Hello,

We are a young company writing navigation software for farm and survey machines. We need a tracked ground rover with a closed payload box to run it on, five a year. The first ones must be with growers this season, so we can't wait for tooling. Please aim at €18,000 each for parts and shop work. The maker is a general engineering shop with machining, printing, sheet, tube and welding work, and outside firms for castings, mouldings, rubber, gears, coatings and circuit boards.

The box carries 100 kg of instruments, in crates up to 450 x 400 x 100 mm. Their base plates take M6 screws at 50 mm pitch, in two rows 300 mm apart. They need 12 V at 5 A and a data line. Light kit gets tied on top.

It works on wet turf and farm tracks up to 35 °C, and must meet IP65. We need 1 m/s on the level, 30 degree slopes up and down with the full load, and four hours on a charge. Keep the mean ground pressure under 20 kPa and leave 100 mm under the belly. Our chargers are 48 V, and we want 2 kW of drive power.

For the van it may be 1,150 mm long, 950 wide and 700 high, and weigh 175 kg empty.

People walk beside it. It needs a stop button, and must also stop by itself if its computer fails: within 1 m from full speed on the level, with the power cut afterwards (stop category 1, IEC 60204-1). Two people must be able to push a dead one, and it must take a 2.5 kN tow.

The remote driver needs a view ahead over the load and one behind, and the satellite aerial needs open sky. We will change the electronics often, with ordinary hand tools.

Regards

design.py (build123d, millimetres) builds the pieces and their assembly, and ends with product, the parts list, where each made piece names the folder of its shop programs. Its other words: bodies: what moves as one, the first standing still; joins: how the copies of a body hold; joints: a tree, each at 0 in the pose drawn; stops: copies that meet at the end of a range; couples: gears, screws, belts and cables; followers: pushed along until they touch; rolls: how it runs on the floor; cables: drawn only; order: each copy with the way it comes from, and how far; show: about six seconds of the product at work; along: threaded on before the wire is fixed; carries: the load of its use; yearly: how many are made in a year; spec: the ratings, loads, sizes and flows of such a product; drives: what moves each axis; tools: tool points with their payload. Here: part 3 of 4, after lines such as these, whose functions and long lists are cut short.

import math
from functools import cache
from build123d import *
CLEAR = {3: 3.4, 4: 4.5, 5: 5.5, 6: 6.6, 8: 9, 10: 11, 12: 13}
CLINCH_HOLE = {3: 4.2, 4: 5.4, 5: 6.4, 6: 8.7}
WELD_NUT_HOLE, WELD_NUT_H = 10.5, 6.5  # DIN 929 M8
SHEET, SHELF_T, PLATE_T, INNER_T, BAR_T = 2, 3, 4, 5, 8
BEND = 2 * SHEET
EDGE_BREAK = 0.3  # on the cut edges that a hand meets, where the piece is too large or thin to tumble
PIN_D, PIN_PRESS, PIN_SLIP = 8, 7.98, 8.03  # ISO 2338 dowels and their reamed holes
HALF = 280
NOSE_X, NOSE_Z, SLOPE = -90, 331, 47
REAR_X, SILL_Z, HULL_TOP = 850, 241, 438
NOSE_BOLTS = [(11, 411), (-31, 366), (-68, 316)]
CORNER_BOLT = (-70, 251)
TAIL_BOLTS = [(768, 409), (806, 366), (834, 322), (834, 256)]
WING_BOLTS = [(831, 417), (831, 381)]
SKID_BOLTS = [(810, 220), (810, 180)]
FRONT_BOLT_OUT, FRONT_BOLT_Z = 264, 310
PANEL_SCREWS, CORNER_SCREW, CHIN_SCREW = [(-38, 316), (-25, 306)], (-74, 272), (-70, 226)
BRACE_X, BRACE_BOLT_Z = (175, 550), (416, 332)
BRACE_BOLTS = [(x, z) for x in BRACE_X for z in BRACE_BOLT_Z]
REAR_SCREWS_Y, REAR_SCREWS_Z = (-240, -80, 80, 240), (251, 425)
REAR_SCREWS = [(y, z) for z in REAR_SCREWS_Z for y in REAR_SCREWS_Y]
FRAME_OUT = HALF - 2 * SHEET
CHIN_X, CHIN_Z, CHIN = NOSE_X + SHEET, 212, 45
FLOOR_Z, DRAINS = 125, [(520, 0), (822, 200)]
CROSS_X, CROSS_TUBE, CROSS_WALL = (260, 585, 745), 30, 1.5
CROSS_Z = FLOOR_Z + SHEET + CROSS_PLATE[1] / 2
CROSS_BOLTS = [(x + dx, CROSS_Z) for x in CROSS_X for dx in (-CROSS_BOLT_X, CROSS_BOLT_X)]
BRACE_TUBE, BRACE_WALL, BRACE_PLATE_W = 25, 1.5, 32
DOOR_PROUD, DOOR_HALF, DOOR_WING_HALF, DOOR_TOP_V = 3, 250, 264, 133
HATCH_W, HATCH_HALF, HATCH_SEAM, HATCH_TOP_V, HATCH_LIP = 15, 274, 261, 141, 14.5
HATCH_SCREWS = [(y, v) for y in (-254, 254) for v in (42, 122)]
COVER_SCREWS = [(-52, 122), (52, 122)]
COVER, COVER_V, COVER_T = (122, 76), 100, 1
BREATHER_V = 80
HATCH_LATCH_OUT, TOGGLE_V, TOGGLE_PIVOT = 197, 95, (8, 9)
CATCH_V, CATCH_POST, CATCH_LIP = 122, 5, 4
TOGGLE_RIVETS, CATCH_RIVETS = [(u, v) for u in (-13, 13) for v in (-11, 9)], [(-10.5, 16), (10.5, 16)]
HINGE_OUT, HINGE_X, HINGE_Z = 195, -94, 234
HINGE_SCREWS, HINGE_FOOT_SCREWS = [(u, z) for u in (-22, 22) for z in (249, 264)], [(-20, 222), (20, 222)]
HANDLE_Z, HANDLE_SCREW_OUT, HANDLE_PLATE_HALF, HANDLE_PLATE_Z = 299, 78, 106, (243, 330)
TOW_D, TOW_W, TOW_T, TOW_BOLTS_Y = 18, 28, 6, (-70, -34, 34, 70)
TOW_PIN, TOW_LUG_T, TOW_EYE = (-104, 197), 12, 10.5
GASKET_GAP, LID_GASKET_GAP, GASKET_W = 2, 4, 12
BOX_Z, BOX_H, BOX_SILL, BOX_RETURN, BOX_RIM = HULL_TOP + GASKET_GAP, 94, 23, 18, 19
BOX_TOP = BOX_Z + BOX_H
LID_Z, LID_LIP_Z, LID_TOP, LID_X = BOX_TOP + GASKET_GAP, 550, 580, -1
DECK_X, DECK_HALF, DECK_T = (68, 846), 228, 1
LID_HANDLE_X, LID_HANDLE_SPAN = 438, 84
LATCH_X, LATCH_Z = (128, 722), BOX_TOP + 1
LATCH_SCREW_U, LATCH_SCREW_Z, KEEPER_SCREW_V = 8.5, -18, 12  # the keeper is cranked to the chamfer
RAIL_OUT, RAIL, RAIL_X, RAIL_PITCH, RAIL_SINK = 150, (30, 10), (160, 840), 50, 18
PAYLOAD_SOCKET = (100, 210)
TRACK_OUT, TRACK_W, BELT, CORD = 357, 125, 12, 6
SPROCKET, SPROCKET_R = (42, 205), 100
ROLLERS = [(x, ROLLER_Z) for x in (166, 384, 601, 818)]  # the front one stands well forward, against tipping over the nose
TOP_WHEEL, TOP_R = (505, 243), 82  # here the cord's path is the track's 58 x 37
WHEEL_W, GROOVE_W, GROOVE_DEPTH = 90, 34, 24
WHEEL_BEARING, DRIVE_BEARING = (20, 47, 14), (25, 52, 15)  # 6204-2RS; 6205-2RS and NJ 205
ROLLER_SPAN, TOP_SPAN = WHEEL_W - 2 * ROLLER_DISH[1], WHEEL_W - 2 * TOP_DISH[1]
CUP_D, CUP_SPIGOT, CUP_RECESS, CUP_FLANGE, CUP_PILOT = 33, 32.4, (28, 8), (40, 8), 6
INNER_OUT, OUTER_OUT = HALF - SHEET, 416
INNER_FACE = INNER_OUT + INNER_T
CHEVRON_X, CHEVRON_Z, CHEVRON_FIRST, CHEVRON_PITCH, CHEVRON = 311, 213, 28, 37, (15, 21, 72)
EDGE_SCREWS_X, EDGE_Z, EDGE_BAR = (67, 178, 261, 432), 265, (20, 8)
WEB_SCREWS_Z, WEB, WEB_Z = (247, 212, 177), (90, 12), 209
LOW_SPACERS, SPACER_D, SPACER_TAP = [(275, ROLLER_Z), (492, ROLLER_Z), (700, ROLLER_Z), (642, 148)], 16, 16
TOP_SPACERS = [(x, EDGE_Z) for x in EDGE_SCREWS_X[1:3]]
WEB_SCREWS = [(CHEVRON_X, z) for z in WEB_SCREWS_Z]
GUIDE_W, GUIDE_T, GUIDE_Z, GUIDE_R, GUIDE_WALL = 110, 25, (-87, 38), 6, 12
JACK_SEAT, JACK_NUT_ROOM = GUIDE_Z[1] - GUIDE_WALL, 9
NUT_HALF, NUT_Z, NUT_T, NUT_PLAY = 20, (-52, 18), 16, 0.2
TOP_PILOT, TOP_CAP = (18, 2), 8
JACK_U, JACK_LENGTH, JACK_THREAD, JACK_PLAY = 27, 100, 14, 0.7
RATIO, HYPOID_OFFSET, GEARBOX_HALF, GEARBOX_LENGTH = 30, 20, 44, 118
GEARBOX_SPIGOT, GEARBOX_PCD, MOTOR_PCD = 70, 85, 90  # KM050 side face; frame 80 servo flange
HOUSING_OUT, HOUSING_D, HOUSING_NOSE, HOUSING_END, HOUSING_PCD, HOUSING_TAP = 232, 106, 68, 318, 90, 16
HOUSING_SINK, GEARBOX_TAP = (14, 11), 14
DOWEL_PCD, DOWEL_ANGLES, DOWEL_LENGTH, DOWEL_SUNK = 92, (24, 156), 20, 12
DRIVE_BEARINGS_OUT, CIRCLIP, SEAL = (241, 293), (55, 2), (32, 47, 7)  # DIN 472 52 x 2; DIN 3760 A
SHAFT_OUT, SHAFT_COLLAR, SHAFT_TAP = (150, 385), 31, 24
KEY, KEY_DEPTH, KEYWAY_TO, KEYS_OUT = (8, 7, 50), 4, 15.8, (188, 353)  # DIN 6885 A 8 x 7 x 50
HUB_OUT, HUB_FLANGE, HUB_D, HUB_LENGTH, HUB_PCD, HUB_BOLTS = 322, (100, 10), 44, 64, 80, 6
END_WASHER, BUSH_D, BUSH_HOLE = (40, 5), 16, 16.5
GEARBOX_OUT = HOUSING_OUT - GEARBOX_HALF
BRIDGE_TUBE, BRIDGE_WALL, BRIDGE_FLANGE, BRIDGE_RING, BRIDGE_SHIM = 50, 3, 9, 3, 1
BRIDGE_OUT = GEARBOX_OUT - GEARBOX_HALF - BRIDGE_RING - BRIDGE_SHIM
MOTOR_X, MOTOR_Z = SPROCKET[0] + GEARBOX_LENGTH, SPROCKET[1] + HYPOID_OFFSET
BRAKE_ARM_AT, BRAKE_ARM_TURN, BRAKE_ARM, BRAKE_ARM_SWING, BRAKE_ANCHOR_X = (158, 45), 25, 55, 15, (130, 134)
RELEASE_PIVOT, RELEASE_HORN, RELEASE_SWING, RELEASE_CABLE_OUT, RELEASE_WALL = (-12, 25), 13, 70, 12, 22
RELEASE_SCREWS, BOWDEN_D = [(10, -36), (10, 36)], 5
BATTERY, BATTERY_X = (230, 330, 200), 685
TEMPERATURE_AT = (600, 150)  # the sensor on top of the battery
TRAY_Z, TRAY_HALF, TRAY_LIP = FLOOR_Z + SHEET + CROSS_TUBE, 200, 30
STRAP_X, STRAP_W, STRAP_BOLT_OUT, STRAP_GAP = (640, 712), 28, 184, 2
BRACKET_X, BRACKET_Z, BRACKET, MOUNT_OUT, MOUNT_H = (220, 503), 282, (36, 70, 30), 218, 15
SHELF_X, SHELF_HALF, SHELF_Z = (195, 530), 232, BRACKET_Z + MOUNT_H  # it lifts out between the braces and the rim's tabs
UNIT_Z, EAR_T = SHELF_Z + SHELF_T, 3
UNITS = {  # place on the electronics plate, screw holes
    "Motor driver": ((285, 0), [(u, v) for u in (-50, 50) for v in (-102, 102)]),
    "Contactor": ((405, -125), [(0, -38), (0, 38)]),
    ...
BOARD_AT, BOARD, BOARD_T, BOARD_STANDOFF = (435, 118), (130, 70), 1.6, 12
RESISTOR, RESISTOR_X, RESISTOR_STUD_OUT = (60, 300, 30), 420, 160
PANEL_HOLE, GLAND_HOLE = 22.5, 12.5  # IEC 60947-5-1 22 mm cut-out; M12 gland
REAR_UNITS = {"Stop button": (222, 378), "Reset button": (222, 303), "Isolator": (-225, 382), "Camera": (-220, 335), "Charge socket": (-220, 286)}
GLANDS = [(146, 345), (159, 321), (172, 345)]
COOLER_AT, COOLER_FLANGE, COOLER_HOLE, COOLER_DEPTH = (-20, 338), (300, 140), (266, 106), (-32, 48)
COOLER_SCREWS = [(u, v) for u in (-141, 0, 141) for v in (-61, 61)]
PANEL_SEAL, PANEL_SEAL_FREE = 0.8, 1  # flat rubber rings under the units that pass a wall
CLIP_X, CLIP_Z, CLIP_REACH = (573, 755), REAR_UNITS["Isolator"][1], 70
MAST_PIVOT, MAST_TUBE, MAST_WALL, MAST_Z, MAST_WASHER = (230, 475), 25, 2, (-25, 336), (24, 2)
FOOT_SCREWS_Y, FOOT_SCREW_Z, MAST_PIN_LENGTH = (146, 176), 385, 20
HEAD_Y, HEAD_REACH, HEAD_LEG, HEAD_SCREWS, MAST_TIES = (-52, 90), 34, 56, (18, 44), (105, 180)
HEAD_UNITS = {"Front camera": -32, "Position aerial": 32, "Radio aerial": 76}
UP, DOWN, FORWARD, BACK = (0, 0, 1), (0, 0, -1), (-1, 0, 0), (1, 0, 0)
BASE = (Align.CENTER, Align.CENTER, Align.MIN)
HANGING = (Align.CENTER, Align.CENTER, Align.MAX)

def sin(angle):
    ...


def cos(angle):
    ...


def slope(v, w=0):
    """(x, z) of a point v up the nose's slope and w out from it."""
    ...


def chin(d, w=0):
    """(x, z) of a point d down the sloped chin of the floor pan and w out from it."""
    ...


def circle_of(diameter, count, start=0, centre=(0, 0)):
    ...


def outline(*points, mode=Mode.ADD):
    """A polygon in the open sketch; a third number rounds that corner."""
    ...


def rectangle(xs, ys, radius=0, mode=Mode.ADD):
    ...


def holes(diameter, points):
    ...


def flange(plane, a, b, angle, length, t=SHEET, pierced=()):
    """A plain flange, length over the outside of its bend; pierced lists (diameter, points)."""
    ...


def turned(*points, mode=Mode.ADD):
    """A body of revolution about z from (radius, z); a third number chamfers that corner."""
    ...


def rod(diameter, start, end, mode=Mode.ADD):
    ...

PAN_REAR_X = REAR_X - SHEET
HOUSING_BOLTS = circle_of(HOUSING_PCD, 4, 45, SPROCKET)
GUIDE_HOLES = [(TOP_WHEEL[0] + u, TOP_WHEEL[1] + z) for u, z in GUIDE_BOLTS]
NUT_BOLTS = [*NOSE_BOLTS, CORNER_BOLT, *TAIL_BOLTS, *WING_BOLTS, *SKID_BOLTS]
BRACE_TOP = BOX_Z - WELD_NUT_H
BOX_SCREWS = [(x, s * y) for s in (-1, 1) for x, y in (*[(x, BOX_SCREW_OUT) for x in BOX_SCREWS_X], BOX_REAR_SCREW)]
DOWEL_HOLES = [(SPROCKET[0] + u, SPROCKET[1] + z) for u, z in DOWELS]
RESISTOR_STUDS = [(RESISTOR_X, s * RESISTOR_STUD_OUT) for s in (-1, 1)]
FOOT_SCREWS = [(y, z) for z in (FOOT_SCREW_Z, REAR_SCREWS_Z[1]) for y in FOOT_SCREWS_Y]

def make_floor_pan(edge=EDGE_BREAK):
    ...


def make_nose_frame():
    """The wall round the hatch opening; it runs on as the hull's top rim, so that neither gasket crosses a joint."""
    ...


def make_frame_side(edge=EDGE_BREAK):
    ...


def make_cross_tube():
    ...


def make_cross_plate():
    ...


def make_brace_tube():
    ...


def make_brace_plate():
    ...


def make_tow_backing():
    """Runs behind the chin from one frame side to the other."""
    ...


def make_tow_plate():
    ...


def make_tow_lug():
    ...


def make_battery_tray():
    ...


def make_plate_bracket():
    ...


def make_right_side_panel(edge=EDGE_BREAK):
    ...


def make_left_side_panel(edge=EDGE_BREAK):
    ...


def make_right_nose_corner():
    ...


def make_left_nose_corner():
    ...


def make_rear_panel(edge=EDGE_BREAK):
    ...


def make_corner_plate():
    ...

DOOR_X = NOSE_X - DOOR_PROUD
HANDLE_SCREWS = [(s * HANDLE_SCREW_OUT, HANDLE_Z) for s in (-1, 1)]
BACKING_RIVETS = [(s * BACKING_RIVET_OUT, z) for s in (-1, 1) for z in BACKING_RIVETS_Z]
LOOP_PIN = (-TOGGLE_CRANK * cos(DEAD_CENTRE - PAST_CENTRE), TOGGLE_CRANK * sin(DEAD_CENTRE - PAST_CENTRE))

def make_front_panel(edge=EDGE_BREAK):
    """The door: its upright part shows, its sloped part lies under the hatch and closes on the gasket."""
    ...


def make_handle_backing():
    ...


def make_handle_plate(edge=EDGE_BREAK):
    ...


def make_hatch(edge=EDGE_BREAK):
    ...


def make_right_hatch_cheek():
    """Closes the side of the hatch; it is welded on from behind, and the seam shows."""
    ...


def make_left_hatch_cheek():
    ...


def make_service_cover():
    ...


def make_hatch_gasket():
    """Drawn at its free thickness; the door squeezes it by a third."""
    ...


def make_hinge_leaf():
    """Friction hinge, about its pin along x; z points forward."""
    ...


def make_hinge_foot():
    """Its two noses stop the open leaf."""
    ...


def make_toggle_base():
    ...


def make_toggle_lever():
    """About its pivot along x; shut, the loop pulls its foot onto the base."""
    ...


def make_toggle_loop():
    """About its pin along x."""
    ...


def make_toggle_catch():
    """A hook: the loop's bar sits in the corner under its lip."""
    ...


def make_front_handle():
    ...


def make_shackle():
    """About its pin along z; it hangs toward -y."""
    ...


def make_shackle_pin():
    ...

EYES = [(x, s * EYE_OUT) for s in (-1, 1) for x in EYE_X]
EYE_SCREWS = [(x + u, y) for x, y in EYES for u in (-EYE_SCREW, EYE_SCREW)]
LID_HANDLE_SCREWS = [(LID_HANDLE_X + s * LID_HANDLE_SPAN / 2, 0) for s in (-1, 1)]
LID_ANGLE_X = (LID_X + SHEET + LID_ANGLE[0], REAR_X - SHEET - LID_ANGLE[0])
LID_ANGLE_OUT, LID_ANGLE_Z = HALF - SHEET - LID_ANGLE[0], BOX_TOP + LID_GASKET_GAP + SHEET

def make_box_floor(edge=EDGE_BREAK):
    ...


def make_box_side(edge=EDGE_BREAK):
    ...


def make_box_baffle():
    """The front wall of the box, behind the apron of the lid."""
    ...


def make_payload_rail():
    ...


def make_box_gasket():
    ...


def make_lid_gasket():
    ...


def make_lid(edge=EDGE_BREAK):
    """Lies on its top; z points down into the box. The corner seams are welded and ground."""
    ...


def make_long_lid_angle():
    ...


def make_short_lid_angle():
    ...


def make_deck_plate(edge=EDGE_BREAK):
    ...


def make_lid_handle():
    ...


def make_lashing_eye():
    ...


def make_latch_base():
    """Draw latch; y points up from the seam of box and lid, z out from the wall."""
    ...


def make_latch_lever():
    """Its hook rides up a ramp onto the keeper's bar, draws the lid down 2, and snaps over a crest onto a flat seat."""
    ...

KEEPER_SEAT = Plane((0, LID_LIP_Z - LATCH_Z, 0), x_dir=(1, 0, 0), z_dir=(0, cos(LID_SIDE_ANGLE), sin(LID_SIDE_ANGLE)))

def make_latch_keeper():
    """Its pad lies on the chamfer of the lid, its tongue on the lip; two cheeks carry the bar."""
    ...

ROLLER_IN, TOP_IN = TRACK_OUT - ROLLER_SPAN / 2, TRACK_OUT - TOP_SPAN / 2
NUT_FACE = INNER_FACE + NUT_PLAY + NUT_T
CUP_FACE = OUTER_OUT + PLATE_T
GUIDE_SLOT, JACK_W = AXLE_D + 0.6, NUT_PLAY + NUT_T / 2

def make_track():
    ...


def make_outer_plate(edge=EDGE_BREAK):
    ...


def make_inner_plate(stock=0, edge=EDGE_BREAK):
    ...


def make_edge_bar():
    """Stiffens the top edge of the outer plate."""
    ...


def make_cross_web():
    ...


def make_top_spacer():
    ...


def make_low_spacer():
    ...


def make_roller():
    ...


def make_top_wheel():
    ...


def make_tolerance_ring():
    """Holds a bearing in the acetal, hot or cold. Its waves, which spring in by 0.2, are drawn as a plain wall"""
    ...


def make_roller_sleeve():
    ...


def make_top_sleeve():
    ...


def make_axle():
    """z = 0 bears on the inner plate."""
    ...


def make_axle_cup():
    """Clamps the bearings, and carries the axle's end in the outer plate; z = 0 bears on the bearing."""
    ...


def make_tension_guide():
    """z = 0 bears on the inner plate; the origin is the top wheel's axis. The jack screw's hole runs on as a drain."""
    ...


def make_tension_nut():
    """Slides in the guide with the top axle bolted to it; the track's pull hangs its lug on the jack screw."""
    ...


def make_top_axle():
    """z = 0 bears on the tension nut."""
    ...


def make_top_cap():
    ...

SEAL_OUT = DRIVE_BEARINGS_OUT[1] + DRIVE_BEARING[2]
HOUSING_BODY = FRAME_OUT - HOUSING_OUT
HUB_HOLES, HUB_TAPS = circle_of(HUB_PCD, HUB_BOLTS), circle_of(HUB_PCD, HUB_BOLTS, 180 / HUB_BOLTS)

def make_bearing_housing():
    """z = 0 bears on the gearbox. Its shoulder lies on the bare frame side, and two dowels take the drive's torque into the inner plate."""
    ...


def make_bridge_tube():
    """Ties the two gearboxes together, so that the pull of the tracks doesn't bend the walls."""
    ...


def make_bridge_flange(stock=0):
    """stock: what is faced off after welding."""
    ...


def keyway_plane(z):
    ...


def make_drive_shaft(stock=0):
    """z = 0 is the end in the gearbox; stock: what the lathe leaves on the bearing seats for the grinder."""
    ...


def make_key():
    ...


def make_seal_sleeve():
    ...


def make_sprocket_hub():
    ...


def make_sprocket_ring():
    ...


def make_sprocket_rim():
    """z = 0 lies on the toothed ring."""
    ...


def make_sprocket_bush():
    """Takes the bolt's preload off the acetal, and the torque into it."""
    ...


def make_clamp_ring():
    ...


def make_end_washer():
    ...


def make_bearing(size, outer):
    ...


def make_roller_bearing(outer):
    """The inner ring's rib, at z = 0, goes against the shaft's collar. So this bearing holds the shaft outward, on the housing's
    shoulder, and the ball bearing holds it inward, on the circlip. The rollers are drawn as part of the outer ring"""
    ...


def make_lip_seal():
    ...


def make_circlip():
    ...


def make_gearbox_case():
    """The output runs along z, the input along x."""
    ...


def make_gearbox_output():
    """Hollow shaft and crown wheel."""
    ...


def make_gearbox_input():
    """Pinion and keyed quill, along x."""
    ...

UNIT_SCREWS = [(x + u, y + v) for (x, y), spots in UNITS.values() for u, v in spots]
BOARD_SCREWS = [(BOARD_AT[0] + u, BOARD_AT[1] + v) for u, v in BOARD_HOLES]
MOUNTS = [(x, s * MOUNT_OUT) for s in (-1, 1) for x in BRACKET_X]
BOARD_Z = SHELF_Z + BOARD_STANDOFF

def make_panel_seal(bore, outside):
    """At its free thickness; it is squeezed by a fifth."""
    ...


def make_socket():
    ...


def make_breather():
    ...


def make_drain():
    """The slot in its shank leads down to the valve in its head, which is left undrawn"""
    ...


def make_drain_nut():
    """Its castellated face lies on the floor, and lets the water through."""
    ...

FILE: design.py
@cache
def make_gland():
    with BuildPart() as gland:
        turned((2.5, -8), (6, -8), (6, 5.5), (8.4, 5.5), (8.4, 22, 2.4), (2.5, 22))
        with BuildSketch():
            RegularPolygon(7.5, 6, major_radius=False)
            holes(5, [(0, 0)])
        extrude(amount=3.5)
    return gland.part


# ---------------------------------------------------------------- mast

MAST_X = REAR_X + BAR_T + MAST_WASHER[1] + MAST_TUBE / 2
MAST_PIN = tuple(v - (MAST_TUBE + PIN_D) / 2 for v in MAST_PIVOT)  # the folded mast lies on it, the raised one's tail meets it
HEAD_X, HEAD_Z = MAST_TUBE / 2 + SHEET, MAST_Z[1] + BEND
MAST_HOLES = [(0, 8.5), *[(HEAD_Z - d, CLEAR[5]) for d in HEAD_SCREWS]]


@cache
def make_mast_foot():
    (y, z), left, right, low = MAST_PIVOT, FOOT_SCREWS_Y[0] - 12, FOOT_SCREWS_Y[1] + 12, FOOT_SCREW_Z - 12
    with BuildPart() as foot:
        with BuildSketch():
            outline((left, low, 6), (right, low, 6), (right, REAR_SCREWS_Z[1] - 5, 15), (y + 18, z - 14, 12), (y + 18, z + 18, 12),
                    (y - 20, z + 18, 15), (left, REAR_SCREWS_Z[1] + 10, 15))
            holes(CLEAR[6], FOOT_SCREWS)
            holes(8, [MAST_PIVOT])
            holes(PIN_PRESS, [MAST_PIN])
        extrude(amount=BAR_T)
    return foot.part


@cache
def make_mast():
    """Along z, about its pivot along x."""
    with BuildPart() as mast:
        with BuildSketch(Plane.XY.offset(MAST_Z[0])):
            Rectangle(MAST_TUBE, MAST_TUBE)
            Rectangle(MAST_TUBE - 2 * MAST_WALL, MAST_TUBE - 2 * MAST_WALL, mode=Mode.SUBTRACT)
        extrude(amount=MAST_Z[1] - MAST_Z[0])
        chamfer(mast.edges().filter_by(Plane.XY), EDGE_BREAK)
        for z, diameter in MAST_HOLES:
            rod(diameter, (-MAST_TUBE, 0, z), (MAST_TUBE, 0, z), Mode.SUBTRACT)
    return mast.part


@cache
def make_aerial_bracket():
    """Its leg lies on the back of the mast, y pointing down from the top; its shelf covers the tube."""
    (left, right), middle = HEAD_Y, sum(HEAD_Y) / 2
    with BuildPart() as bracket:
        with BuildSketch():
            outline((left, BEND), (right, BEND), (right, 16, 5), (MAST_TUBE / 2, HEAD_LEG, 5), (-MAST_TUBE / 2, HEAD_LEG, 5), (left, 16, 5))
            holes(CLEAR[5], [(0, d) for d in HEAD_SCREWS])
        extrude(amount=SHEET)
        flange(Plane.XY, (right, BEND), (left, BEND), 90, HEAD_REACH,
               pierced=[(GLAND_HOLE, [(middle - y, HEAD_REACH / 2) for y in HEAD_UNITS.values()])])
    return bracket.part


@cache
def make_mast_knob():
    with BuildPart() as knob:
        turned((0, -35), (4, -35, 0.6), (4, 0), (8, 0), (8, 6), (16, 8), (16, 17, 2), (0, 17))
        with BuildSketch() as flutes:
            with PolarLocations(19, 6):
                Circle(6)
        extrude(flutes.sketch, amount=17, mode=Mode.SUBTRACT)
    return knob.part


@cache
def make_cable_tie():
    """Round the mast and the leads on its back."""
    half, leads = MAST_TUBE / 2, 6.5
    with BuildPart() as tie:
        with BuildSketch():
            rectangle((-half - 1, half + leads + 1), (-half - 1, half + 1), 1)
            rectangle((-half, half + leads), (-half, half), mode=Mode.SUBTRACT)
        extrude(amount=2.4, both=True)
    return tie.part


# ---------------------------------------------------------------- fasteners

CAP_HEAD = {3: (5.5, 2.5), 4: (7, 3), 5: (8.5, 4), 6: (10, 5), 8: (13, 6), 10: (16, 8), 12: (18, 10)}  # diameter, key
BUTTON_HEAD = {4: (7.6, 2.2, 2.5), 5: (9.5, 2.75, 3), 6: (10.5, 3.3, 4), 8: (14, 4.4, 5)}  # diameter, height, key
WASHER = {5: (10, 1), 6: (12, 1.6), 8: (16, 1.6), 10: (22, 2)}


def hex_socket(key, top, depth):
    with BuildSketch(Plane.XY.offset(top)) as socket:
        RegularPolygon(key / 2, 6, major_radius=False)
    extrude(socket.sketch, amount=-depth, mode=Mode.SUBTRACT)


@cache
def make_cap_screw(size, length, washer=False):
    diameter, key = CAP_HEAD[size]
    wide, thick = WASHER[size] if washer else (diameter, 0)
    collar = [(wide / 2, 0), (wide / 2, thick)] if washer else []
    with BuildPart() as screw:
        turned((0, thick - length), (size / 2, thick - length, 0.4), (size / 2, 0), *collar, (diameter / 2, thick),
               (diameter / 2, thick + size, size / 10), (0, thick + size))
        hex_socket(key, thick + size, 0.55 * size)
    return screw.part


@cache
def make_button_screw(size, length):
    diameter, height, key = BUTTON_HEAD[size]
    with BuildPart() as screw:
        turned((0, -length), (size / 2, -length, 0.4), (size / 2, 0), (diameter / 2, 0), (diameter / 2, 0.15 * height),
               (0.43 * diameter, 0.6 * height), (0.27 * diameter, height), (0, height))
        hex_socket(key, height, 0.7 * height)
    return screw.part


@cache
def make_rail_screw():
    with BuildPart() as screw:
        turned((0, -20), (4, -20, 0.6), (4, -4.96), (8.96, 0), (0, 0))
        hex_socket(5, 0, 3)
    return screw.part


@cache
def make_nut(size, across, height, pilot=0, collar=0):
    with BuildPart() as nut:
        with BuildSketch():
            RegularPolygon(across / 2, 6, major_radius=False)
        extrude(amount=height)
        if pilot:
            Cylinder(pilot / 2, 0.9, align=HANGING)
        if collar:
            rod(across - 1, (0, 0, height), (0, 0, height + collar))
        Cylinder(size / 2, 4 * height, mode=Mode.SUBTRACT)
    return nut.part


@cache
def make_clinch_nut(size):
    diameter, height = {4: (7.9, 2), 5: (8.7, 2), 6: (11, 4)}[size]
    shank = CLINCH_HOLE[size] / 2
    with BuildPart() as nut:
        turned((size / 2, -0.9), (shank, -0.9), (shank, 0), (diameter / 2, 0), (diameter / 2, height), (size / 2, height))
    return nut.part

@cache
def make_rivet_nut():
    """As set; its head stops the box floor at the gasket's working height."""
    with BuildPart() as nut:
        turned((3.5, GASKET_GAP), (6.5, GASKET_GAP), (6.5, 0), (4.5, 0), (4.5, -SHEET), (6, -SHEET), (6, -4, 0.8), (4.5, -4), (4.5, -14, 0.5),
               (3, -14), (3, -4), (3.5, -4))
    return nut.part


@cache
def make_washer(bore, outside, thickness):
    with BuildPart() as washer:
        with BuildSketch():
            Circle(outside / 2)
            holes(bore, [(0, 0)])
        extrude(amount=thickness)
    return washer.part


@cache
def make_dowel(length):
    with BuildPart() as dowel:
        turned((0, 0), (PIN_D / 2, 0, 0.8), (PIN_D / 2, length, 0.8), (0, length))
    return dowel.part


@cache
def make_stud(size, length):
    with BuildPart() as stud:
        turned((0, 0), (size / 2, 0), (size / 2, length, 0.6), (0, length))
    return stud.part


@cache
def make_standoff(size, length):
    with BuildPart() as standoff:
        Cylinder(CLINCH_HOLE[size] / 2, length, align=BASE)
        Hole(size / 2)
    return standoff.part


@cache
def make_rivet(grip):
    with BuildPart() as rivet:
        head = [(2, 0), (3.5, 0), (3.1, 1.1), (1.9, 2.05), (0, 2.4)]
        turned(*head, *[(r, -grip - z) for r, z in reversed(head)])
    return rivet.part


# ---------------------------------------------------------------- where everything sits

SIDES = {"left": -1, "right": 1}
BOTH = tuple(SIDES.values())


def at(point, way=UP, along=BACK):
    return Plane(point, x_dir=along, z_dir=way).location


def outward(points, out, sides=BOTH, turn=0):
    """At (x, z) on each side, z pointing away from the middle and y up."""
    return [at((x, s * out, z), (0, s, 0), (-s, 0, 0)) * Rot(Z=turn) for s in sides for x, z in points]


def inward(points, out):
    return [at((x, s * out, z), (0, -s, 0), (s, 0, 0)) for s in BOTH for x, z in points]


def upright(out, thickness, points=((0, 0),)):
    """A flat piece drawn in x and z, the same way round on both sides, its inner face at out."""
    return [at((x, y, z), (0, -1, 0)) for y in (-out, out + thickness) for x, z in points]


def facing(way, x, points):
    """At (y, z) on the front or rear, z pointing that way and y up."""
    return [at((x, y, z), way, (0, way[0], 0)) for y, z in points]


def on_slope(w, points, out=1):
    """At (y, v) on the slope, y pointing up it, z out of it or (out = -1) into it."""
    return [at((slope(v, w)[0], y, slope(v, w)[1]), (-out * sin(SLOPE), 0, out * cos(SLOPE)), (0, -out, 0)) for y, v in points]


def on_chin(w, ys, out=1):
    x, z = chin(TOW_D, w)
    return [at((x, y, z), (-out * sin(CHIN), 0, -out * cos(CHIN)), (0, 1, 0)) for y in ys]


def level(z, points, way=UP):
    return [at((x, y, z), way) for x, y in points]


def pairs(out, points):
    return [(s * out + u, v) for s in BOTH for u, v in points]


def around(points):
    return [(SPROCKET[0] + u, SPROCKET[1] + z) for u, z in points]


def latch_screws(seat, v, offset=Pos(Z=6)):
    return [place * seat.location * Pos(s * LATCH_SCREW_U, v) * offset for place in outward(LATCHES, HALF) for s in BOTH]


LATCHES = [(x, LATCH_Z) for x in LATCH_X]
STRAP_BOLTS = [(x, s * STRAP_BOLT_OUT) for x in STRAP_X for s in BOTH]
RAIL_SCREWS = [(x, s * RAIL_OUT) for x in BRACE_X for s in BOTH]
FRONT_BOLTS = pairs(FRONT_BOLT_OUT, [(0, FRONT_BOLT_Z)])
FROM_OUTSIDE = {unit: spot for unit, spot in REAR_UNITS.items() if unit != "Isolator"}
COOLER_HOLES = [(COOLER_AT[0] + u, COOLER_AT[1] + v) for u, v in COOLER_SCREWS]
MAST = at((MAST_X, *MAST_PIVOT), (0, -1, 0))
RELEASE = Pos(SPROCKET[0], 0, SPROCKET[1] + BRIDGE_TUBE / 2)
TOGGLES = on_slope(HATCH_W + TOGGLE_PIVOT[1], pairs(HATCH_LATCH_OUT, [(0, TOGGLE_V + TOGGLE_PIVOT[0])]))
GEARBOXES = [at((SPROCKET[0], s * GEARBOX_OUT, SPROCKET[1]), (0, -1, 0)) for s in BOTH]
MOTORS = [Location((MOTOR_X, s * GEARBOX_OUT, MOTOR_Z), (90 + 90 * s, 0, 0)) for s in BOTH]
BATTERY_Z = TRAY_Z + SHEET
RING_OUT = TRACK_OUT - GROOVE_W / 2
WHEEL_BEARINGS = [place for points, start, span in ((ROLLERS, ROLLER_IN, ROLLER_SPAN), ([TOP_WHEEL], TOP_IN, TOP_SPAN))
                  for out in (start, start + span - WHEEL_BEARING[2]) for place in outward(points, out)]
JACKS = [(TOP_WHEEL[0] - s * JACK_U, s * (INNER_FACE + JACK_W)) for s in BOTH]
STRAPS = [at((x, 0, BATTERY_Z + BATTERY[2] + STRAP_GAP + SHEET), DOWN) for x in STRAP_X]

PLACES = {
    "Floor pan": [Pos(Z=FLOOR_Z)],
    "Nose frame": facing(BACK, CHIN_X, [(0, 0)]),
    "Frame side": upright(FRAME_OUT, SHEET),
    "Cross tube": [Pos(x, 0, TRAY_Z - CROSS_TUBE / 2) for x in CROSS_X],
    "Cross plate": inward([(x, CROSS_Z) for x in CROSS_X], FRAME_OUT),
    "Tow backing": on_chin(-SHEET, [0], -1),
    "Battery tray": [Pos(BATTERY_X, 0, TRAY_Z)],
    "Plate bracket": [at((x, s * FRAME_OUT, BRACKET_Z), DOWN, (s, 0, 0)) for s in BOTH for x in BRACKET_X],
    "Side nut": inward(NUT_BOLTS, FRAME_OUT),
    "Nose nut": facing(BACK, CHIN_X + SHEET, FRONT_BOLTS),
    "Tray nut": level(TRAY_Z, STRAP_BOLTS, DOWN),
    "Brace tube": [Pos(x, 0, BRACE_TOP - BRACE_TUBE / 2) for x in BRACE_X],
    "Brace plate": inward([(x, 0) for x in BRACE_X], FRAME_OUT),
    "Brace nut": level(BRACE_TOP, RAIL_SCREWS),
    "Panel clinch nut": inward([*PANEL_SCREWS, CORNER_SCREW, CHIN_SCREW], FRAME_OUT),
    "Chin clinch nut": facing(BACK, CHIN_X + SHEET, pairs(HINGE_OUT, HINGE_FOOT_SCREWS)),
    "Pan clinch nut": facing(FORWARD, PAN_REAR_X - SHEET, REAR_SCREWS + FOOT_SCREWS[2:]),
    "Resistor stud": level(FLOOR_Z, RESISTOR_STUDS),
    "Drain seal": level(FLOOR_Z, DRAINS, DOWN),
    "Drain": level(FLOOR_Z - PANEL_SEAL, DRAINS, DOWN),
    "Drain nut": level(FLOOR_Z + SHEET, DRAINS),
    "Bracket clinch nut": level(BRACKET_Z - SHELF_T, MOUNTS, DOWN),
    # hull
    "Left side panel": [at((0, -HALF, 0), (0, -1, 0))],
    "Right side panel": [at((0, HALF, 0), (0, -1, 0))],
    "Left nose corner": [at((0, -HALF, 0), (0, -1, 0))],
    "Right nose corner": [at((0, HALF, 0), (0, -1, 0))],
    "Corner plate": upright(INNER_OUT, PLATE_T),
    "Rear panel": facing(FORWARD, REAR_X, [(0, 0)]),
    "Hull bolt": [*outward([*NOSE_BOLTS, CORNER_BOLT, *TAIL_BOLTS, *WING_BOLTS, *BRACE_BOLTS[::2]], HALF),
                  *outward(SKID_BOLTS, INNER_OUT + PLATE_T), *facing(FORWARD, NOSE_X, FRONT_BOLTS)],
    "Brace bolt": outward(BRACE_BOLTS[1::2], HALF),
    "Panel screw": outward([*PANEL_SCREWS, CORNER_SCREW], HALF) + outward([CHIN_SCREW], INNER_OUT),
    "Rear screw": facing(BACK, REAR_X, REAR_SCREWS),
    "Tow plate": on_chin(0, [0]),
    "Tow lug": [at((TOW_PIN[0], TOW_LUG_T / 2, TOW_PIN[1]), (0, -1, 0))],
    "Tow bolt": on_chin(TOW_T, TOW_BOLTS_Y),
    "Shackle": [at((TOW_PIN[0], 0, TOW_PIN[1]), (0, -1, 0))],
    "Shackle pin": [at((TOW_PIN[0], -15.5, TOW_PIN[1]), (0, -1, 0))],
    # hatch
    "Front panel": facing(BACK, DOOR_X, [(0, 0)]),
    "Hatch": on_slope(HATCH_W, [(0, 0)], -1),
    "Left hatch cheek": on_slope(HATCH_W, [(0, 0)], -1),
    "Right hatch cheek": on_slope(HATCH_W, [(0, 0)], -1),
    "Service cover": on_slope(HATCH_W, [(0, 0)]),
    "Hatch standoff": on_slope(DOOR_PROUD - SHEET, HATCH_SCREWS + COVER_SCREWS),
    "Hatch screw": on_slope(HATCH_W, HATCH_SCREWS) + on_slope(HATCH_W + COVER_T, COVER_SCREWS),
    "Breather seal": on_slope(DOOR_PROUD, [(0, BREATHER_V)]),
    "Breather": on_slope(DOOR_PROUD + PANEL_SEAL, [(0, BREATHER_V)]),
    "Breather nut": on_slope(DOOR_PROUD - SHEET, [(0, BREATHER_V)], -1),
    "Hatch gasket": [Pos()],
    "Handle plate": facing(FORWARD, DOOR_X, [(0, 0)]),
    "Front handle": facing(FORWARD, DOOR_X - COVER_T, [(0, HANDLE_Z)]),
    "Handle backing": facing(BACK, DOOR_X + SHEET, [(0, 0)]),
    "Backing rivet": facing(FORWARD, DOOR_X, BACKING_RIVETS),
    "Handle screw": facing(BACK, DOOR_X + 2 * SHEET, HANDLE_SCREWS),
    "Hinge leaf": facing(FORWARD, HINGE_X, pairs(HINGE_OUT, [(0, HINGE_Z)])),
    "Hinge foot": facing(FORWARD, HINGE_X, pairs(HINGE_OUT, [(0, HINGE_Z)])),
    "Door clinch nut": facing(BACK, DOOR_X + SHEET, pairs(HINGE_OUT, HINGE_SCREWS)),
    "Leaf screw": facing(FORWARD, DOOR_X - 4, pairs(HINGE_OUT, HINGE_SCREWS)),
    "Foot screw": facing(FORWARD, CHIN_X - 4, pairs(HINGE_OUT, HINGE_FOOT_SCREWS)),
    "Toggle base": on_slope(HATCH_W, pairs(HATCH_LATCH_OUT, [(0, TOGGLE_V)])),
    "Toggle lever": TOGGLES,
    "Toggle loop": [place * Pos(0, *LOOP_PIN) for place in TOGGLES],
    "Toggle rivet": on_slope(HATCH_W + 1.5, pairs(HATCH_LATCH_OUT, [(u, TOGGLE_V + v) for u, v in TOGGLE_RIVETS])),
    "Toggle catch": on_slope(-SHEET, pairs(HATCH_LATCH_OUT, [(0, CATCH_V)])),
    "Catch rivet": on_slope(0, pairs(HATCH_LATCH_OUT, [(u, CATCH_V + v) for u, v in CATCH_RIVETS])),
    # box and lid
    "Rivet nut": level(HULL_TOP, BOX_SCREWS),
    "Box screw": level(BOX_Z + SHEET, BOX_SCREWS),
    "Box gasket": [Pos(Z=HULL_TOP)],
    "Box floor": [Pos(Z=BOX_Z)],
    "Box side": inward([(REAR_X / 2, BOX_Z)], HALF),
    "Box baffle": facing(BACK, SHEET, [(0, BOX_Z)]),
    "Payload rail": [Pos(0, s * RAIL_OUT, BOX_Z + SHEET) for s in BOTH],
    "Rail screw": level(BOX_Z + SHEET + RAIL[1], RAIL_SCREWS),
    "Socket seal": level(BOX_Z + SHEET, [PAYLOAD_SOCKET]),
    "Payload socket": level(BOX_Z + SHEET + PANEL_SEAL, [PAYLOAD_SOCKET]),
    "Payload socket nut": level(BOX_Z, [PAYLOAD_SOCKET], DOWN),
    "Lid gasket": [Pos(Z=BOX_TOP)],
    "Lid": [at((0, 0, LID_TOP), DOWN)],
    "Long lid angle": [at((sum(LID_ANGLE_X) / 2, s * LID_ANGLE_OUT, LID_ANGLE_Z), DOWN, (-s, 0, 0)) for s in BOTH],
    "Short lid angle": [at((x, 0, LID_ANGLE_Z), DOWN, (0, s, 0)) for x, s in zip(LID_ANGLE_X, BOTH)],
    "Deck plate": [Pos(Z=LID_TOP)],
    "Lid handle": [Pos(LID_HANDLE_X, 0, LID_TOP + DECK_T)],
    "Lid handle screw": level(LID_TOP - SHEET, LID_HANDLE_SCREWS, DOWN),
    "Lashing eye": [at((x, y, LID_TOP + DECK_T), UP, (-y, 0, 0)) for x, y in EYES],
    "Eye screw": level(LID_TOP + DECK_T + 5, EYE_SCREWS),
    "Lid clinch nut": level(LID_TOP - SHEET, EYE_SCREWS, DOWN),
    "Latch base": outward(LATCHES, HALF),
    "Latch lever": outward(LATCHES, HALF),
    "Latch keeper": outward(LATCHES, HALF),
    "Latch screw": latch_screws(Plane.XY, LATCH_SCREW_Z),
    "Latch clinch nut": latch_screws(Plane.XY, LATCH_SCREW_Z, at((0, 0, -SHEET), DOWN)),
    "Keeper screw": latch_screws(KEEPER_SEAT, KEEPER_SCREW_V),
    "Keeper clinch nut": latch_screws(KEEPER_SEAT, KEEPER_SCREW_V, at((0, 0, -SHEET), DOWN)),
    # track frames
    "Track": [at((0, s * TRACK_OUT, 0), (0, -1, 0)) for s in BOTH],
    "Inner plate": upright(INNER_OUT, INNER_T),
    "Outer plate": upright(OUTER_OUT, PLATE_T),
    "Frame bolt": outward(CROSS_BOLTS, INNER_FACE),
    "Edge bar": upright(OUTER_OUT - EDGE_BAR[1], EDGE_BAR[1], [(0, EDGE_Z)]),
    "Cross web": outward([(CHEVRON_X, WEB_Z)], INNER_FACE),
    "Top spacer": outward(TOP_SPACERS, INNER_FACE),
    "Low spacer": outward(LOW_SPACERS, INNER_FACE),
    "Web screw": inward(TOP_SPACERS + WEB_SCREWS, FRAME_OUT),
    "Spacer screw": inward(LOW_SPACERS[:3], INNER_OUT) + inward(LOW_SPACERS[3:], FRAME_OUT),
    "Bar screw": outward([(x, EDGE_Z) for x in EDGE_SCREWS_X[::3]], CUP_FACE),
    "Long plate screw": outward(TOP_SPACERS, CUP_FACE),
    "Plate screw": outward(WEB_SCREWS[::2], CUP_FACE),
    "Bright plate screw": outward(WEB_SCREWS[1:2], CUP_FACE),
    "Small plate screw": outward(LOW_SPACERS, CUP_FACE),
    "Axle": outward(ROLLERS, INNER_FACE),
    "Inner axle bolt": inward(ROLLERS, INNER_OUT),
    "Roller": outward(ROLLERS, TRACK_OUT),
    "Roller sleeve": outward(ROLLERS, ROLLER_IN + WHEEL_BEARING[2]),
    "Wheel bearing inner ring": WHEEL_BEARINGS,
    "Wheel bearing outer ring": WHEEL_BEARINGS,
    "Tolerance ring": WHEEL_BEARINGS,
    "Axle cup": outward(ROLLERS, ROLLER_IN + ROLLER_SPAN),
    "Outer axle bolt": outward(ROLLERS, CUP_FACE - CUP_RECESS[1]),
    "Tension guide": outward([TOP_WHEEL], INNER_FACE),
    "Guide bolt": inward(GUIDE_HOLES, FRAME_OUT),
    "Tension nut": outward([TOP_WHEEL], INNER_FACE + NUT_PLAY),
    "Jack screw": level(TOP_WHEEL[1] + GUIDE_Z[1], JACKS),
    "Jack washer": level(TOP_WHEEL[1] + JACK_SEAT, JACKS, DOWN),
    "Jack nut": level(TOP_WHEEL[1] + JACK_SEAT - JACK_PLAY, JACKS, DOWN),
    "Top axle": outward([TOP_WHEEL], NUT_FACE),
    "Top wheel": outward([TOP_WHEEL], TRACK_OUT),
    "Top sleeve": outward([TOP_WHEEL], TOP_IN + WHEEL_BEARING[2]),
    "Top cap": outward([TOP_WHEEL], TOP_IN + TOP_SPAN),
    "Top bolt": outward([TOP_WHEEL], TOP_IN + TOP_SPAN + TOP_CAP),
    # drives
    "Bearing housing": outward([SPROCKET], HOUSING_OUT),
    "Housing dowel": outward(DOWEL_HOLES, FRAME_OUT - DOWEL_SUNK),
    "Housing bolt": outward(HOUSING_BOLTS, INNER_FACE),
    "Drive bearing inner ring": outward([SPROCKET], DRIVE_BEARINGS_OUT[0]),
    "Drive bearing outer ring": outward([SPROCKET], DRIVE_BEARINGS_OUT[0]),
    "Roller bearing inner ring": outward([SPROCKET], DRIVE_BEARINGS_OUT[1]),
    "Roller bearing outer ring": outward([SPROCKET], DRIVE_BEARINGS_OUT[1]),
    "Circlip": outward([SPROCKET], DRIVE_BEARINGS_OUT[0] - CIRCLIP[1]),
    "Lip seal": outward([SPROCKET], HOUSING_END - 1 - SEAL[2]),
    "Drive shaft": outward([SPROCKET], SHAFT_OUT[0], turn=90),
    "Key": [place * keyway_plane(0).location for out in KEYS_OUT for place in outward([SPROCKET], out, turn=90)],
    "Seal sleeve": outward([SPROCKET], SEAL_OUT),
    "Sprocket hub": outward([SPROCKET], HUB_OUT, turn=90),
    "Sprocket ring": outward([SPROCKET], RING_OUT),
    "Sprocket rim": inward([SPROCKET], RING_OUT) + outward([SPROCKET], RING_OUT + GROOVE_W),
    "Sprocket bush": outward(around(HUB_HOLES), HUB_OUT + HUB_FLANGE[1]),
    "Clamp ring": outward([SPROCKET], HUB_OUT + HUB_LENGTH - PLATE_T),
    "Sprocket bolt": outward(around(HUB_HOLES), HUB_OUT + HUB_LENGTH),
    "End washer": outward([SPROCKET], HUB_OUT + HUB_LENGTH),
    "End bolt": outward([SPROCKET], HUB_OUT + HUB_LENGTH + END_WASHER[1]),
    "Gearbox case": GEARBOXES,
    "Gearbox output": [place * Rot(Z=90) for place in GEARBOXES],
    "Gearbox input": [Pos(-GEARBOX_LENGTH) * place for place in MOTORS],
    "Gearbox bolt": outward(around(circle_of(GEARBOX_PCD, 4)), HOUSING_OUT + HOUSING_BODY - HOUSING_SINK[1]),
    "Bridge tube": [Pos(SPROCKET[0], 0, SPROCKET[1])],
    "Bridge flange": inward([SPROCKET], BRIDGE_OUT),
    "Bridge shim": outward([SPROCKET], BRIDGE_OUT),
    "Bridge ring": outward([SPROCKET], BRIDGE_OUT + BRIDGE_SHIM),
    "Bridge bolt": inward(around(circle_of(GEARBOX_PCD, 4)), BRIDGE_OUT - BRIDGE_FLANGE),
    "Motor stator": MOTORS,
    "Motor rotor": MOTORS,
    "Motor brake": MOTORS,
    "Brake arm": [place * Rot(X=BRAKE_ARM_TURN) * Pos(*BRAKE_ARM_AT) for place in MOTORS],
    "Motor encoder": MOTORS,
    "Motor screw": facing(BACK, MOTOR_X + 8, pairs(GEARBOX_OUT, circle_of(MOTOR_PCD, 4, 45, (0, MOTOR_Z)))),
    "Release base": [RELEASE],
    "Release lever": [RELEASE * Pos(RELEASE_PIVOT[0], 0, RELEASE_PIVOT[1])],
    "Release screw": [RELEASE * Pos(x, y, EAR_T) for x, y in RELEASE_SCREWS],
    "Release nut": [RELEASE * at((x, y, -BRIDGE_TUBE), DOWN) for x, y in RELEASE_SCREWS],
    # electrics
    "Brake resistor": [Pos(RESISTOR_X, 0, FLOOR_Z + SHEET)],
    "Resistor nut": level(FLOOR_Z + SHEET + EAR_T, RESISTOR_STUDS),
    "Battery": [Pos(BATTERY_X, 0, BATTERY_Z)],
    "Temperature sensor": level(BATTERY_Z + BATTERY[2], [TEMPERATURE_AT]),
    "Battery strap": STRAPS,
    "Strap pad": STRAPS,
    "Strap bolt": level(BATTERY_Z + SHEET, STRAP_BOLTS),
    "Cable clip": inward([(x, CLIP_Z) for x in CLIP_X], FRAME_OUT),
    "Rubber mount": level(BRACKET_Z, MOUNTS),
    "Electronics plate": [Pos(Z=SHELF_Z)],
    "Mount screw": level(UNIT_Z, MOUNTS),
    "Unit clinch nut": level(SHELF_Z, UNIT_SCREWS, DOWN),
    "Unit screw": level(UNIT_Z + EAR_T, UNIT_SCREWS),
    **{unit: [Pos(*spot, UNIT_Z)] for unit, (spot, _) in UNITS.items()},
    "Board standoff": level(SHELF_Z, BOARD_SCREWS),
    "Stop board": [Pos(*BOARD_AT, BOARD_Z)],
    "Board screw": level(BOARD_Z + BOARD_T, BOARD_SCREWS),
    **{unit: facing(BACK, REAR_X + PANEL_SEAL, [spot]) for unit, spot in FROM_OUTSIDE.items()},
    "Panel seal": facing(BACK, REAR_X, FROM_OUTSIDE.values()) + facing(FORWARD, REAR_X - SHEET, [REAR_UNITS["Isolator"]]),
    "Panel nut": facing(FORWARD, REAR_X - SHEET, FROM_OUTSIDE.values()),
    "Isolator": facing(BACK, REAR_X - PANEL_SEAL, [REAR_UNITS["Isolator"]]),
    "Isolator nut": facing(BACK, REAR_X, [REAR_UNITS["Isolator"]]),
    "Cooler gasket": facing(BACK, REAR_X, [COOLER_AT]),
    "Cooler": facing(BACK, REAR_X + PANEL_SEAL, [COOLER_AT]),
    "Cooler clinch nut": facing(FORWARD, REAR_X - SHEET, COOLER_HOLES),
    "Cooler screw": facing(BACK, REAR_X + PANEL_SEAL + EAR_T, COOLER_HOLES),
    "Aerial seal": facing(BACK, REAR_X, GLANDS),
    "Gland": facing(BACK, REAR_X + PANEL_SEAL, GLANDS),
    "Gland nut": facing(FORWARD, REAR_X - SHEET, GLANDS),
    # mast
    "Mast foot": facing(BACK, REAR_X, [(0, 0)]),
    "Aerial clinch nut": facing(FORWARD, REAR_X - SHEET, FOOT_SCREWS[:2]),
    "Aerial screw": facing(BACK, REAR_X + BAR_T, FOOT_SCREWS),
    "Mast pin": facing(BACK, REAR_X + 0.5, [MAST_PIN]),
    "Mast washer": facing(BACK, REAR_X + BAR_T, [MAST_PIVOT]),
    "Mast": [MAST],
    "Knob washer": facing(BACK, MAST_X + MAST_TUBE / 2, [MAST_PIVOT]),
    "Mast knob": facing(BACK, MAST_X + MAST_TUBE / 2 + WASHER[8][1], [MAST_PIVOT]),
    "Aerial bracket": [MAST * at((HEAD_X, 0, HEAD_Z), FORWARD, (0, 1, 0))],
    "Head screw": [MAST * at((HEAD_X, 0, HEAD_Z - d), BACK, UP) for d in HEAD_SCREWS],
    "Head nut": [MAST * at((-MAST_TUBE / 2, 0, HEAD_Z - d), FORWARD, UP) for d in HEAD_SCREWS],
    **{unit: [MAST * Pos(HEAD_X - HEAD_REACH / 2, y, HEAD_Z)] for unit, y in HEAD_UNITS.items()},
    "Aerial nut": [MAST * at((HEAD_X - HEAD_REACH / 2, y, HEAD_Z - SHEET), DOWN) for y in HEAD_UNITS.values()],
    "Cable tie": [MAST * Pos(Z=z) for z in MAST_TIES],
}

if __name__ == "__main__":
    assembly = Compound(children=[
        *[place * make_floor_pan() for place in PLACES["Floor pan"]],  # Floor pan
        *[place * make_nose_frame() for place in PLACES["Nose frame"]],  # Nose frame
        *[place * make_frame_side() for place in PLACES["Frame side"]],  # Frame side
        *[place * make_cross_tube() for place in PLACES["Cross tube"]],  # Cross tube
        *[place * make_cross_plate() for place in PLACES["Cross plate"]],  # Cross plate
        *[place * make_tow_backing() for place in PLACES["Tow backing"]],  # Tow backing
        *[place * make_battery_tray() for place in PLACES["Battery tray"]],  # Battery tray
        *[place * make_plate_bracket() for place in PLACES["Plate bracket"]],  # Plate bracket
        *[place * make_nut(8, 14, WELD_NUT_H, 10.4) for place in PLACES["Side nut"]],  # Side nut
        *[place * make_nut(8, 14, WELD_NUT_H, 10.4) for place in PLACES["Nose nut"]],  # Nose nut
        *[place * make_nut(8, 14, WELD_NUT_H, 10.4) for place in PLACES["Tray nut"]],  # Tray nut
        *[place * make_brace_tube() for place in PLACES["Brace tube"]],  # Brace tube
        *[place * make_brace_plate() for place in PLACES["Brace plate"]],  # Brace plate
        *[place * make_nut(8, 14, WELD_NUT_H, 10.4) for place in PLACES["Brace nut"]],  # Brace nut
        *[place * make_clinch_nut(4) for place in PLACES["Panel clinch nut"]],  # Panel clinch nut
        *[place * make_clinch_nut(4) for place in PLACES["Chin clinch nut"]],  # Chin clinch nut
        *[place * make_clinch_nut(6) for place in PLACES["Pan clinch nut"]],  # Pan clinch nut
        *[place * make_clinch_nut(6) for place in PLACES["Bracket clinch nut"]],  # Bracket clinch nut
        *[place * make_stud(5, 12) for place in PLACES["Resistor stud"]],  # Resistor stud
        *[place * make_panel_seal(12, 17) for place in PLACES["Drain seal"]],  # Drain seal
        *[place * make_drain() for place in PLACES["Drain"]],  # Drain
        *[place * make_drain_nut() for place in PLACES["Drain nut"]],  # Drain nut
        *[place * make_left_side_panel() for place in PLACES["Left side panel"]],  # Left side panel
        *[place * make_right_side_panel() for place in PLACES["Right side panel"]],  # Right side panel
        *[place * make_left_nose_corner() for place in PLACES["Left nose corner"]],  # Left nose corner
        *[place * make_right_nose_corner() for place in PLACES["Right nose corner"]],  # Right nose corner
        *[place * make_corner_plate() for place in PLACES["Corner plate"]],  # Corner plate
        *[place * make_rear_panel() for place in PLACES["Rear panel"]],  # Rear panel
        *[place * make_cap_screw(8, 16, True) for place in PLACES["Hull bolt"]],  # Hull bolt
        *[place * make_button_screw(8, 16) for place in PLACES["Brace bolt"]],  # Brace bolt
        *[place * make_button_screw(4, 8) for place in PLACES["Panel screw"]],  # Panel screw
        *[place * make_cap_screw(6, 12, True) for place in PLACES["Rear screw"]],  # Rear screw
        *[place * make_tow_plate() for place in PLACES["Tow plate"]],  # Tow plate
        *[place * make_tow_lug() for place in PLACES["Tow lug"]],  # Tow lug
        *[place * make_cap_screw(8, 16) for place in PLACES["Tow bolt"]],  # Tow bolt
        *[place * make_shackle() for place in PLACES["Shackle"]],  # Shackle
        *[place * make_shackle_pin() for place in PLACES["Shackle pin"]],  # Shackle pin
        *[place * make_front_panel() for place in PLACES["Front panel"]],  # Front panel
        *[place * make_hatch() for place in PLACES["Hatch"]],  # Hatch
        *[place * make_left_hatch_cheek() for place in PLACES["Left hatch cheek"]],  # Left hatch cheek
        *[place * make_right_hatch_cheek() for place in PLACES["Right hatch cheek"]],  # Right hatch cheek
        *[place * make_service_cover() for place in PLACES["Service cover"]],  # Service cover
        *[place * make_standoff(6, 12) for place in PLACES["Hatch standoff"]],  # Hatch standoff
        *[place * make_cap_screw(6, 12, True) for place in PLACES["Hatch screw"]],  # Hatch screw
        *[place * make_panel_seal(12, 17) for place in PLACES["Breather seal"]],  # Breather seal
        *[place * make_breather() for place in PLACES["Breather"]],  # Breather
        *[place * make_nut(12, 18, 6) for place in PLACES["Breather nut"]],  # Breather nut
        *[place * make_hatch_gasket() for place in PLACES["Hatch gasket"]],  # Hatch gasket
        *[place * make_handle_plate() for place in PLACES["Handle plate"]],  # Handle plate
        *[place * make_front_handle() for place in PLACES["Front handle"]],  # Front handle
        *[place * make_handle_backing() for place in PLACES["Handle backing"]],  # Handle backing
        *[place * make_rivet(4) for place in PLACES["Backing rivet"]],  # Backing rivet
        *[place * make_cap_screw(6, 16, True) for place in PLACES["Handle screw"]],  # Handle screw

        *[place * make_hinge_leaf() for place in PLACES["Hinge leaf"]],  # Hinge leaf
        *[place * make_hinge_foot() for place in PLACES["Hinge foot"]],  # Hinge foot
        *[place * make_clinch_nut(4) for place in PLACES["Door clinch nut"]],  # Door clinch nut
        *[place * make_button_screw(4, 8) for place in PLACES["Leaf screw"]],  # Leaf screw
        *[place * make_button_screw(4, 8) for place in PLACES["Foot screw"]],  # Foot screw
        *[place * make_toggle_base() for place in PLACES["Toggle base"]],  # Toggle base
        *[place * make_toggle_lever() for place in PLACES["Toggle lever"]],  # Toggle lever
        *[place * make_toggle_loop() for place in PLACES["Toggle loop"]],  # Toggle loop
        *[place * make_rivet(3.5) for place in PLACES["Toggle rivet"]],  # Toggle rivet
        *[place * make_toggle_catch() for place in PLACES["Toggle catch"]],  # Toggle catch
        *[place * make_rivet(4) for place in PLACES["Catch rivet"]],  # Catch rivet
        *[place * make_rivet_nut() for place in PLACES["Rivet nut"]],  # Rivet nut
        *[place * make_cap_screw(6, 20, True) for place in PLACES["Box screw"]],  # Box screw
        *[place * make_box_gasket() for place in PLACES["Box gasket"]],  # Box gasket
        *[place * make_box_floor() for place in PLACES["Box floor"]],  # Box floor
        *[place * make_box_side() for place in PLACES["Box side"]],  # Box side
        *[place * make_box_baffle() for place in PLACES["Box baffle"]],  # Box baffle
        *[place * make_payload_rail() for place in PLACES["Payload rail"]],  # Payload rail
        *[place * make_rail_screw() for place in PLACES["Rail screw"]],  # Rail screw
        *[place * make_panel_seal(22, 30) for place in PLACES["Socket seal"]],  # Socket seal
        *[place * make_socket() for place in PLACES["Payload socket"]],  # Payload socket
        *[place * make_nut(22, 27, 5) for place in PLACES["Payload socket nut"]],  # Payload socket nut
        *[place * make_lid_gasket() for place in PLACES["Lid gasket"]],  # Lid gasket
        *[place * make_lid() for place in PLACES["Lid"]],  # Lid
        *[place * make_long_lid_angle() for place in PLACES["Long lid angle"]],  # Long lid angle
        *[place * make_short_lid_angle() for place in PLACES["Short lid angle"]],  # Short lid angle
        *[place * make_deck_plate() for place in PLACES["Deck plate"]],  # Deck plate
        *[place * make_lid_handle() for place in PLACES["Lid handle"]],  # Lid handle
        *[place * make_cap_screw(5, 12, True) for place in PLACES["Lid handle screw"]],  # Lid handle screw
        *[place * make_lashing_eye() for place in PLACES["Lashing eye"]],  # Lashing eye
        *[place * make_button_screw(5, 12) for place in PLACES["Eye screw"]],  # Eye screw
        *[place * make_clinch_nut(5) for place in PLACES["Lid clinch nut"]],  # Lid clinch nut
        *[place * make_latch_base() for place in PLACES["Latch base"]],  # Latch base
        *[place * make_latch_lever() for place in PLACES["Latch lever"]],  # Latch lever
        *[place * make_latch_keeper() for place in PLACES["Latch keeper"]],  # Latch keeper
        *[place * make_button_screw(4, 10) for place in PLACES["Latch screw"]],  # Latch screw
        *[place * make_clinch_nut(4) for place in PLACES["Latch clinch nut"]],  # Latch clinch nut
        *[place * make_button_screw(4, 10) for place in PLACES["Keeper screw"]],  # Keeper screw
        *[place * make_clinch_nut(4) for place in PLACES["Keeper clinch nut"]],  # Keeper clinch nut
        *[place * make_track() for place in PLACES["Track"]],  # Track
        *[place * make_inner_plate() for place in PLACES["Inner plate"]],  # Inner plate
        *[place * make_outer_plate() for place in PLACES["Outer plate"]],  # Outer plate
        *[place * make_cap_screw(8, 20, True) for place in PLACES["Frame bolt"]],  # Frame bolt
        *[place * make_edge_bar() for place in PLACES["Edge bar"]],  # Edge bar
        *[place * make_cross_web() for place in PLACES["Cross web"]],  # Cross web
        *[place * make_top_spacer() for place in PLACES["Top spacer"]],  # Top spacer
        *[place * make_low_spacer() for place in PLACES["Low spacer"]],  # Low spacer
        *[place * make_cap_screw(6, 20, True) for place in PLACES["Web screw"]],  # Web screw
        *[place * make_cap_screw(10, 30, True) for place in PLACES["Spacer screw"]],  # Spacer screw
        *[place * make_button_screw(6, 12) for place in PLACES["Bar screw"]],  # Bar screw
        *[place * make_button_screw(6, 25) for place in PLACES["Long plate screw"]],  # Long plate screw
        *[place * make_button_screw(6, 16) for place in PLACES["Plate screw"]],  # Plate screw
        *[place * make_button_screw(6, 16) for place in PLACES["Bright plate screw"]],  # Bright plate screw
        *[place * make_button_screw(6, 16) for place in PLACES["Small plate screw"]],  # Small plate screw
        *[place * make_axle() for place in PLACES["Axle"]],  # Axle
        *[place * make_cap_screw(10, 25, True) for place in PLACES["Inner axle bolt"]],  # Inner axle bolt
        *[place * make_roller() for place in PLACES["Roller"]],  # Roller
        *[place * make_roller_sleeve() for place in PLACES["Roller sleeve"]],  # Roller sleeve
        *[place * make_bearing(WHEEL_BEARING, False) for place in PLACES["Wheel bearing inner ring"]],  # Wheel bearing inner ring
        *[place * make_bearing(WHEEL_BEARING, True) for place in PLACES["Wheel bearing outer ring"]],  # Wheel bearing outer ring
        *[place * make_tolerance_ring() for place in PLACES["Tolerance ring"]],  # Tolerance ring
        *[place * make_axle_cup() for place in PLACES["Axle cup"]],  # Axle cup
        *[place * make_cap_screw(10, 25, True) for place in PLACES["Outer axle bolt"]],  # Outer axle bolt
        *[place * make_tension_guide() for place in PLACES["Tension guide"]],  # Tension guide
        *[place * make_cap_screw(8, 20, True) for place in PLACES["Guide bolt"]],  # Guide bolt
        *[place * make_tension_nut() for place in PLACES["Tension nut"]],  # Tension nut
        *[place * make_cap_screw(6, JACK_LENGTH) for place in PLACES["Jack screw"]],  # Jack screw
        *[place * make_washer(6.4, 12, 0.5) for place in PLACES["Jack washer"]],  # Jack washer
        *[place * make_nut(6, 10, 5.2, collar=1.8) for place in PLACES["Jack nut"]],  # Jack nut
        *[place * make_top_axle() for place in PLACES["Top axle"]],  # Top axle
        *[place * make_top_wheel() for place in PLACES["Top wheel"]],  # Top wheel
        *[place * make_top_sleeve() for place in PLACES["Top sleeve"]],  # Top sleeve
        *[place * make_top_cap() for place in PLACES["Top cap"]],  # Top cap
        *[place * make_cap_screw(12, 110) for place in PLACES["Top bolt"]],  # Top bolt
        *[place * make_bearing_housing() for place in PLACES["Bearing housing"]],  # Bearing housing
        *[place * make_dowel(DOWEL_LENGTH) for place in PLACES["Housing dowel"]],  # Housing dowel
        *[place * make_cap_screw(8, 20, True) for place in PLACES["Housing bolt"]],  # Housing bolt
        *[place * make_bearing(DRIVE_BEARING, False) for place in PLACES["Drive bearing inner ring"]],  # Drive bearing inner ring
        *[place * make_bearing(DRIVE_BEARING, True) for place in PLACES["Drive bearing outer ring"]],  # Drive bearing outer ring
        *[place * make_roller_bearing(False) for place in PLACES["Roller bearing inner ring"]],  # Roller bearing inner ring
        *[place * make_roller_bearing(True) for place in PLACES["Roller bearing outer ring"]],  # Roller bearing outer ring
        *[place * make_circlip() for place in PLACES["Circlip"]],  # Circlip
        *[place * make_lip_seal() for place in PLACES["Lip seal"]],  # Lip seal
        *[place * make_drive_shaft() for place in PLACES["Drive shaft"]],  # Drive shaft
        *[place * make_key() for place in PLACES["Key"]],  # Key
        *[place * make_seal_sleeve() for place in PLACES["Seal sleeve"]],  # Seal sleeve
        *[place * make_sprocket_hub() for place in PLACES["Sprocket hub"]],  # Sprocket hub
        *[place * make_sprocket_ring() for place in PLACES["Sprocket ring"]],  # Sprocket ring
        *[place * make_sprocket_rim() for place in PLACES["Sprocket rim"]],  # Sprocket rim
        *[place * make_sprocket_bush() for place in PLACES["Sprocket bush"]],  # Sprocket bush
        *[place * make_clamp_ring() for place in PLACES["Clamp ring"]],  # Clamp ring
        *[place * make_cap_screw(8, 65) for place in PLACES["Sprocket bolt"]],  # Sprocket bolt
        *[place * make_end_washer() for place in PLACES["End washer"]],  # End washer
        *[place * make_cap_screw(10, 25) for place in PLACES["End bolt"]],  # End bolt
        *[place * make_gearbox_case() for place in PLACES["Gearbox case"]],  # Gearbox case
        *[place * make_gearbox_output() for place in PLACES["Gearbox output"]],  # Gearbox output
        *[place * make_gearbox_input() for place in PLACES["Gearbox input"]],  # Gearbox input
        *[place * make_cap_screw(8, 45) for place in PLACES["Gearbox bolt"]],  # Gearbox bolt
        *[place * make_bridge_tube() for place in PLACES["Bridge tube"]],  # Bridge tube
        *[place * make_bridge_flange() for place in PLACES["Bridge flange"]],  # Bridge flange
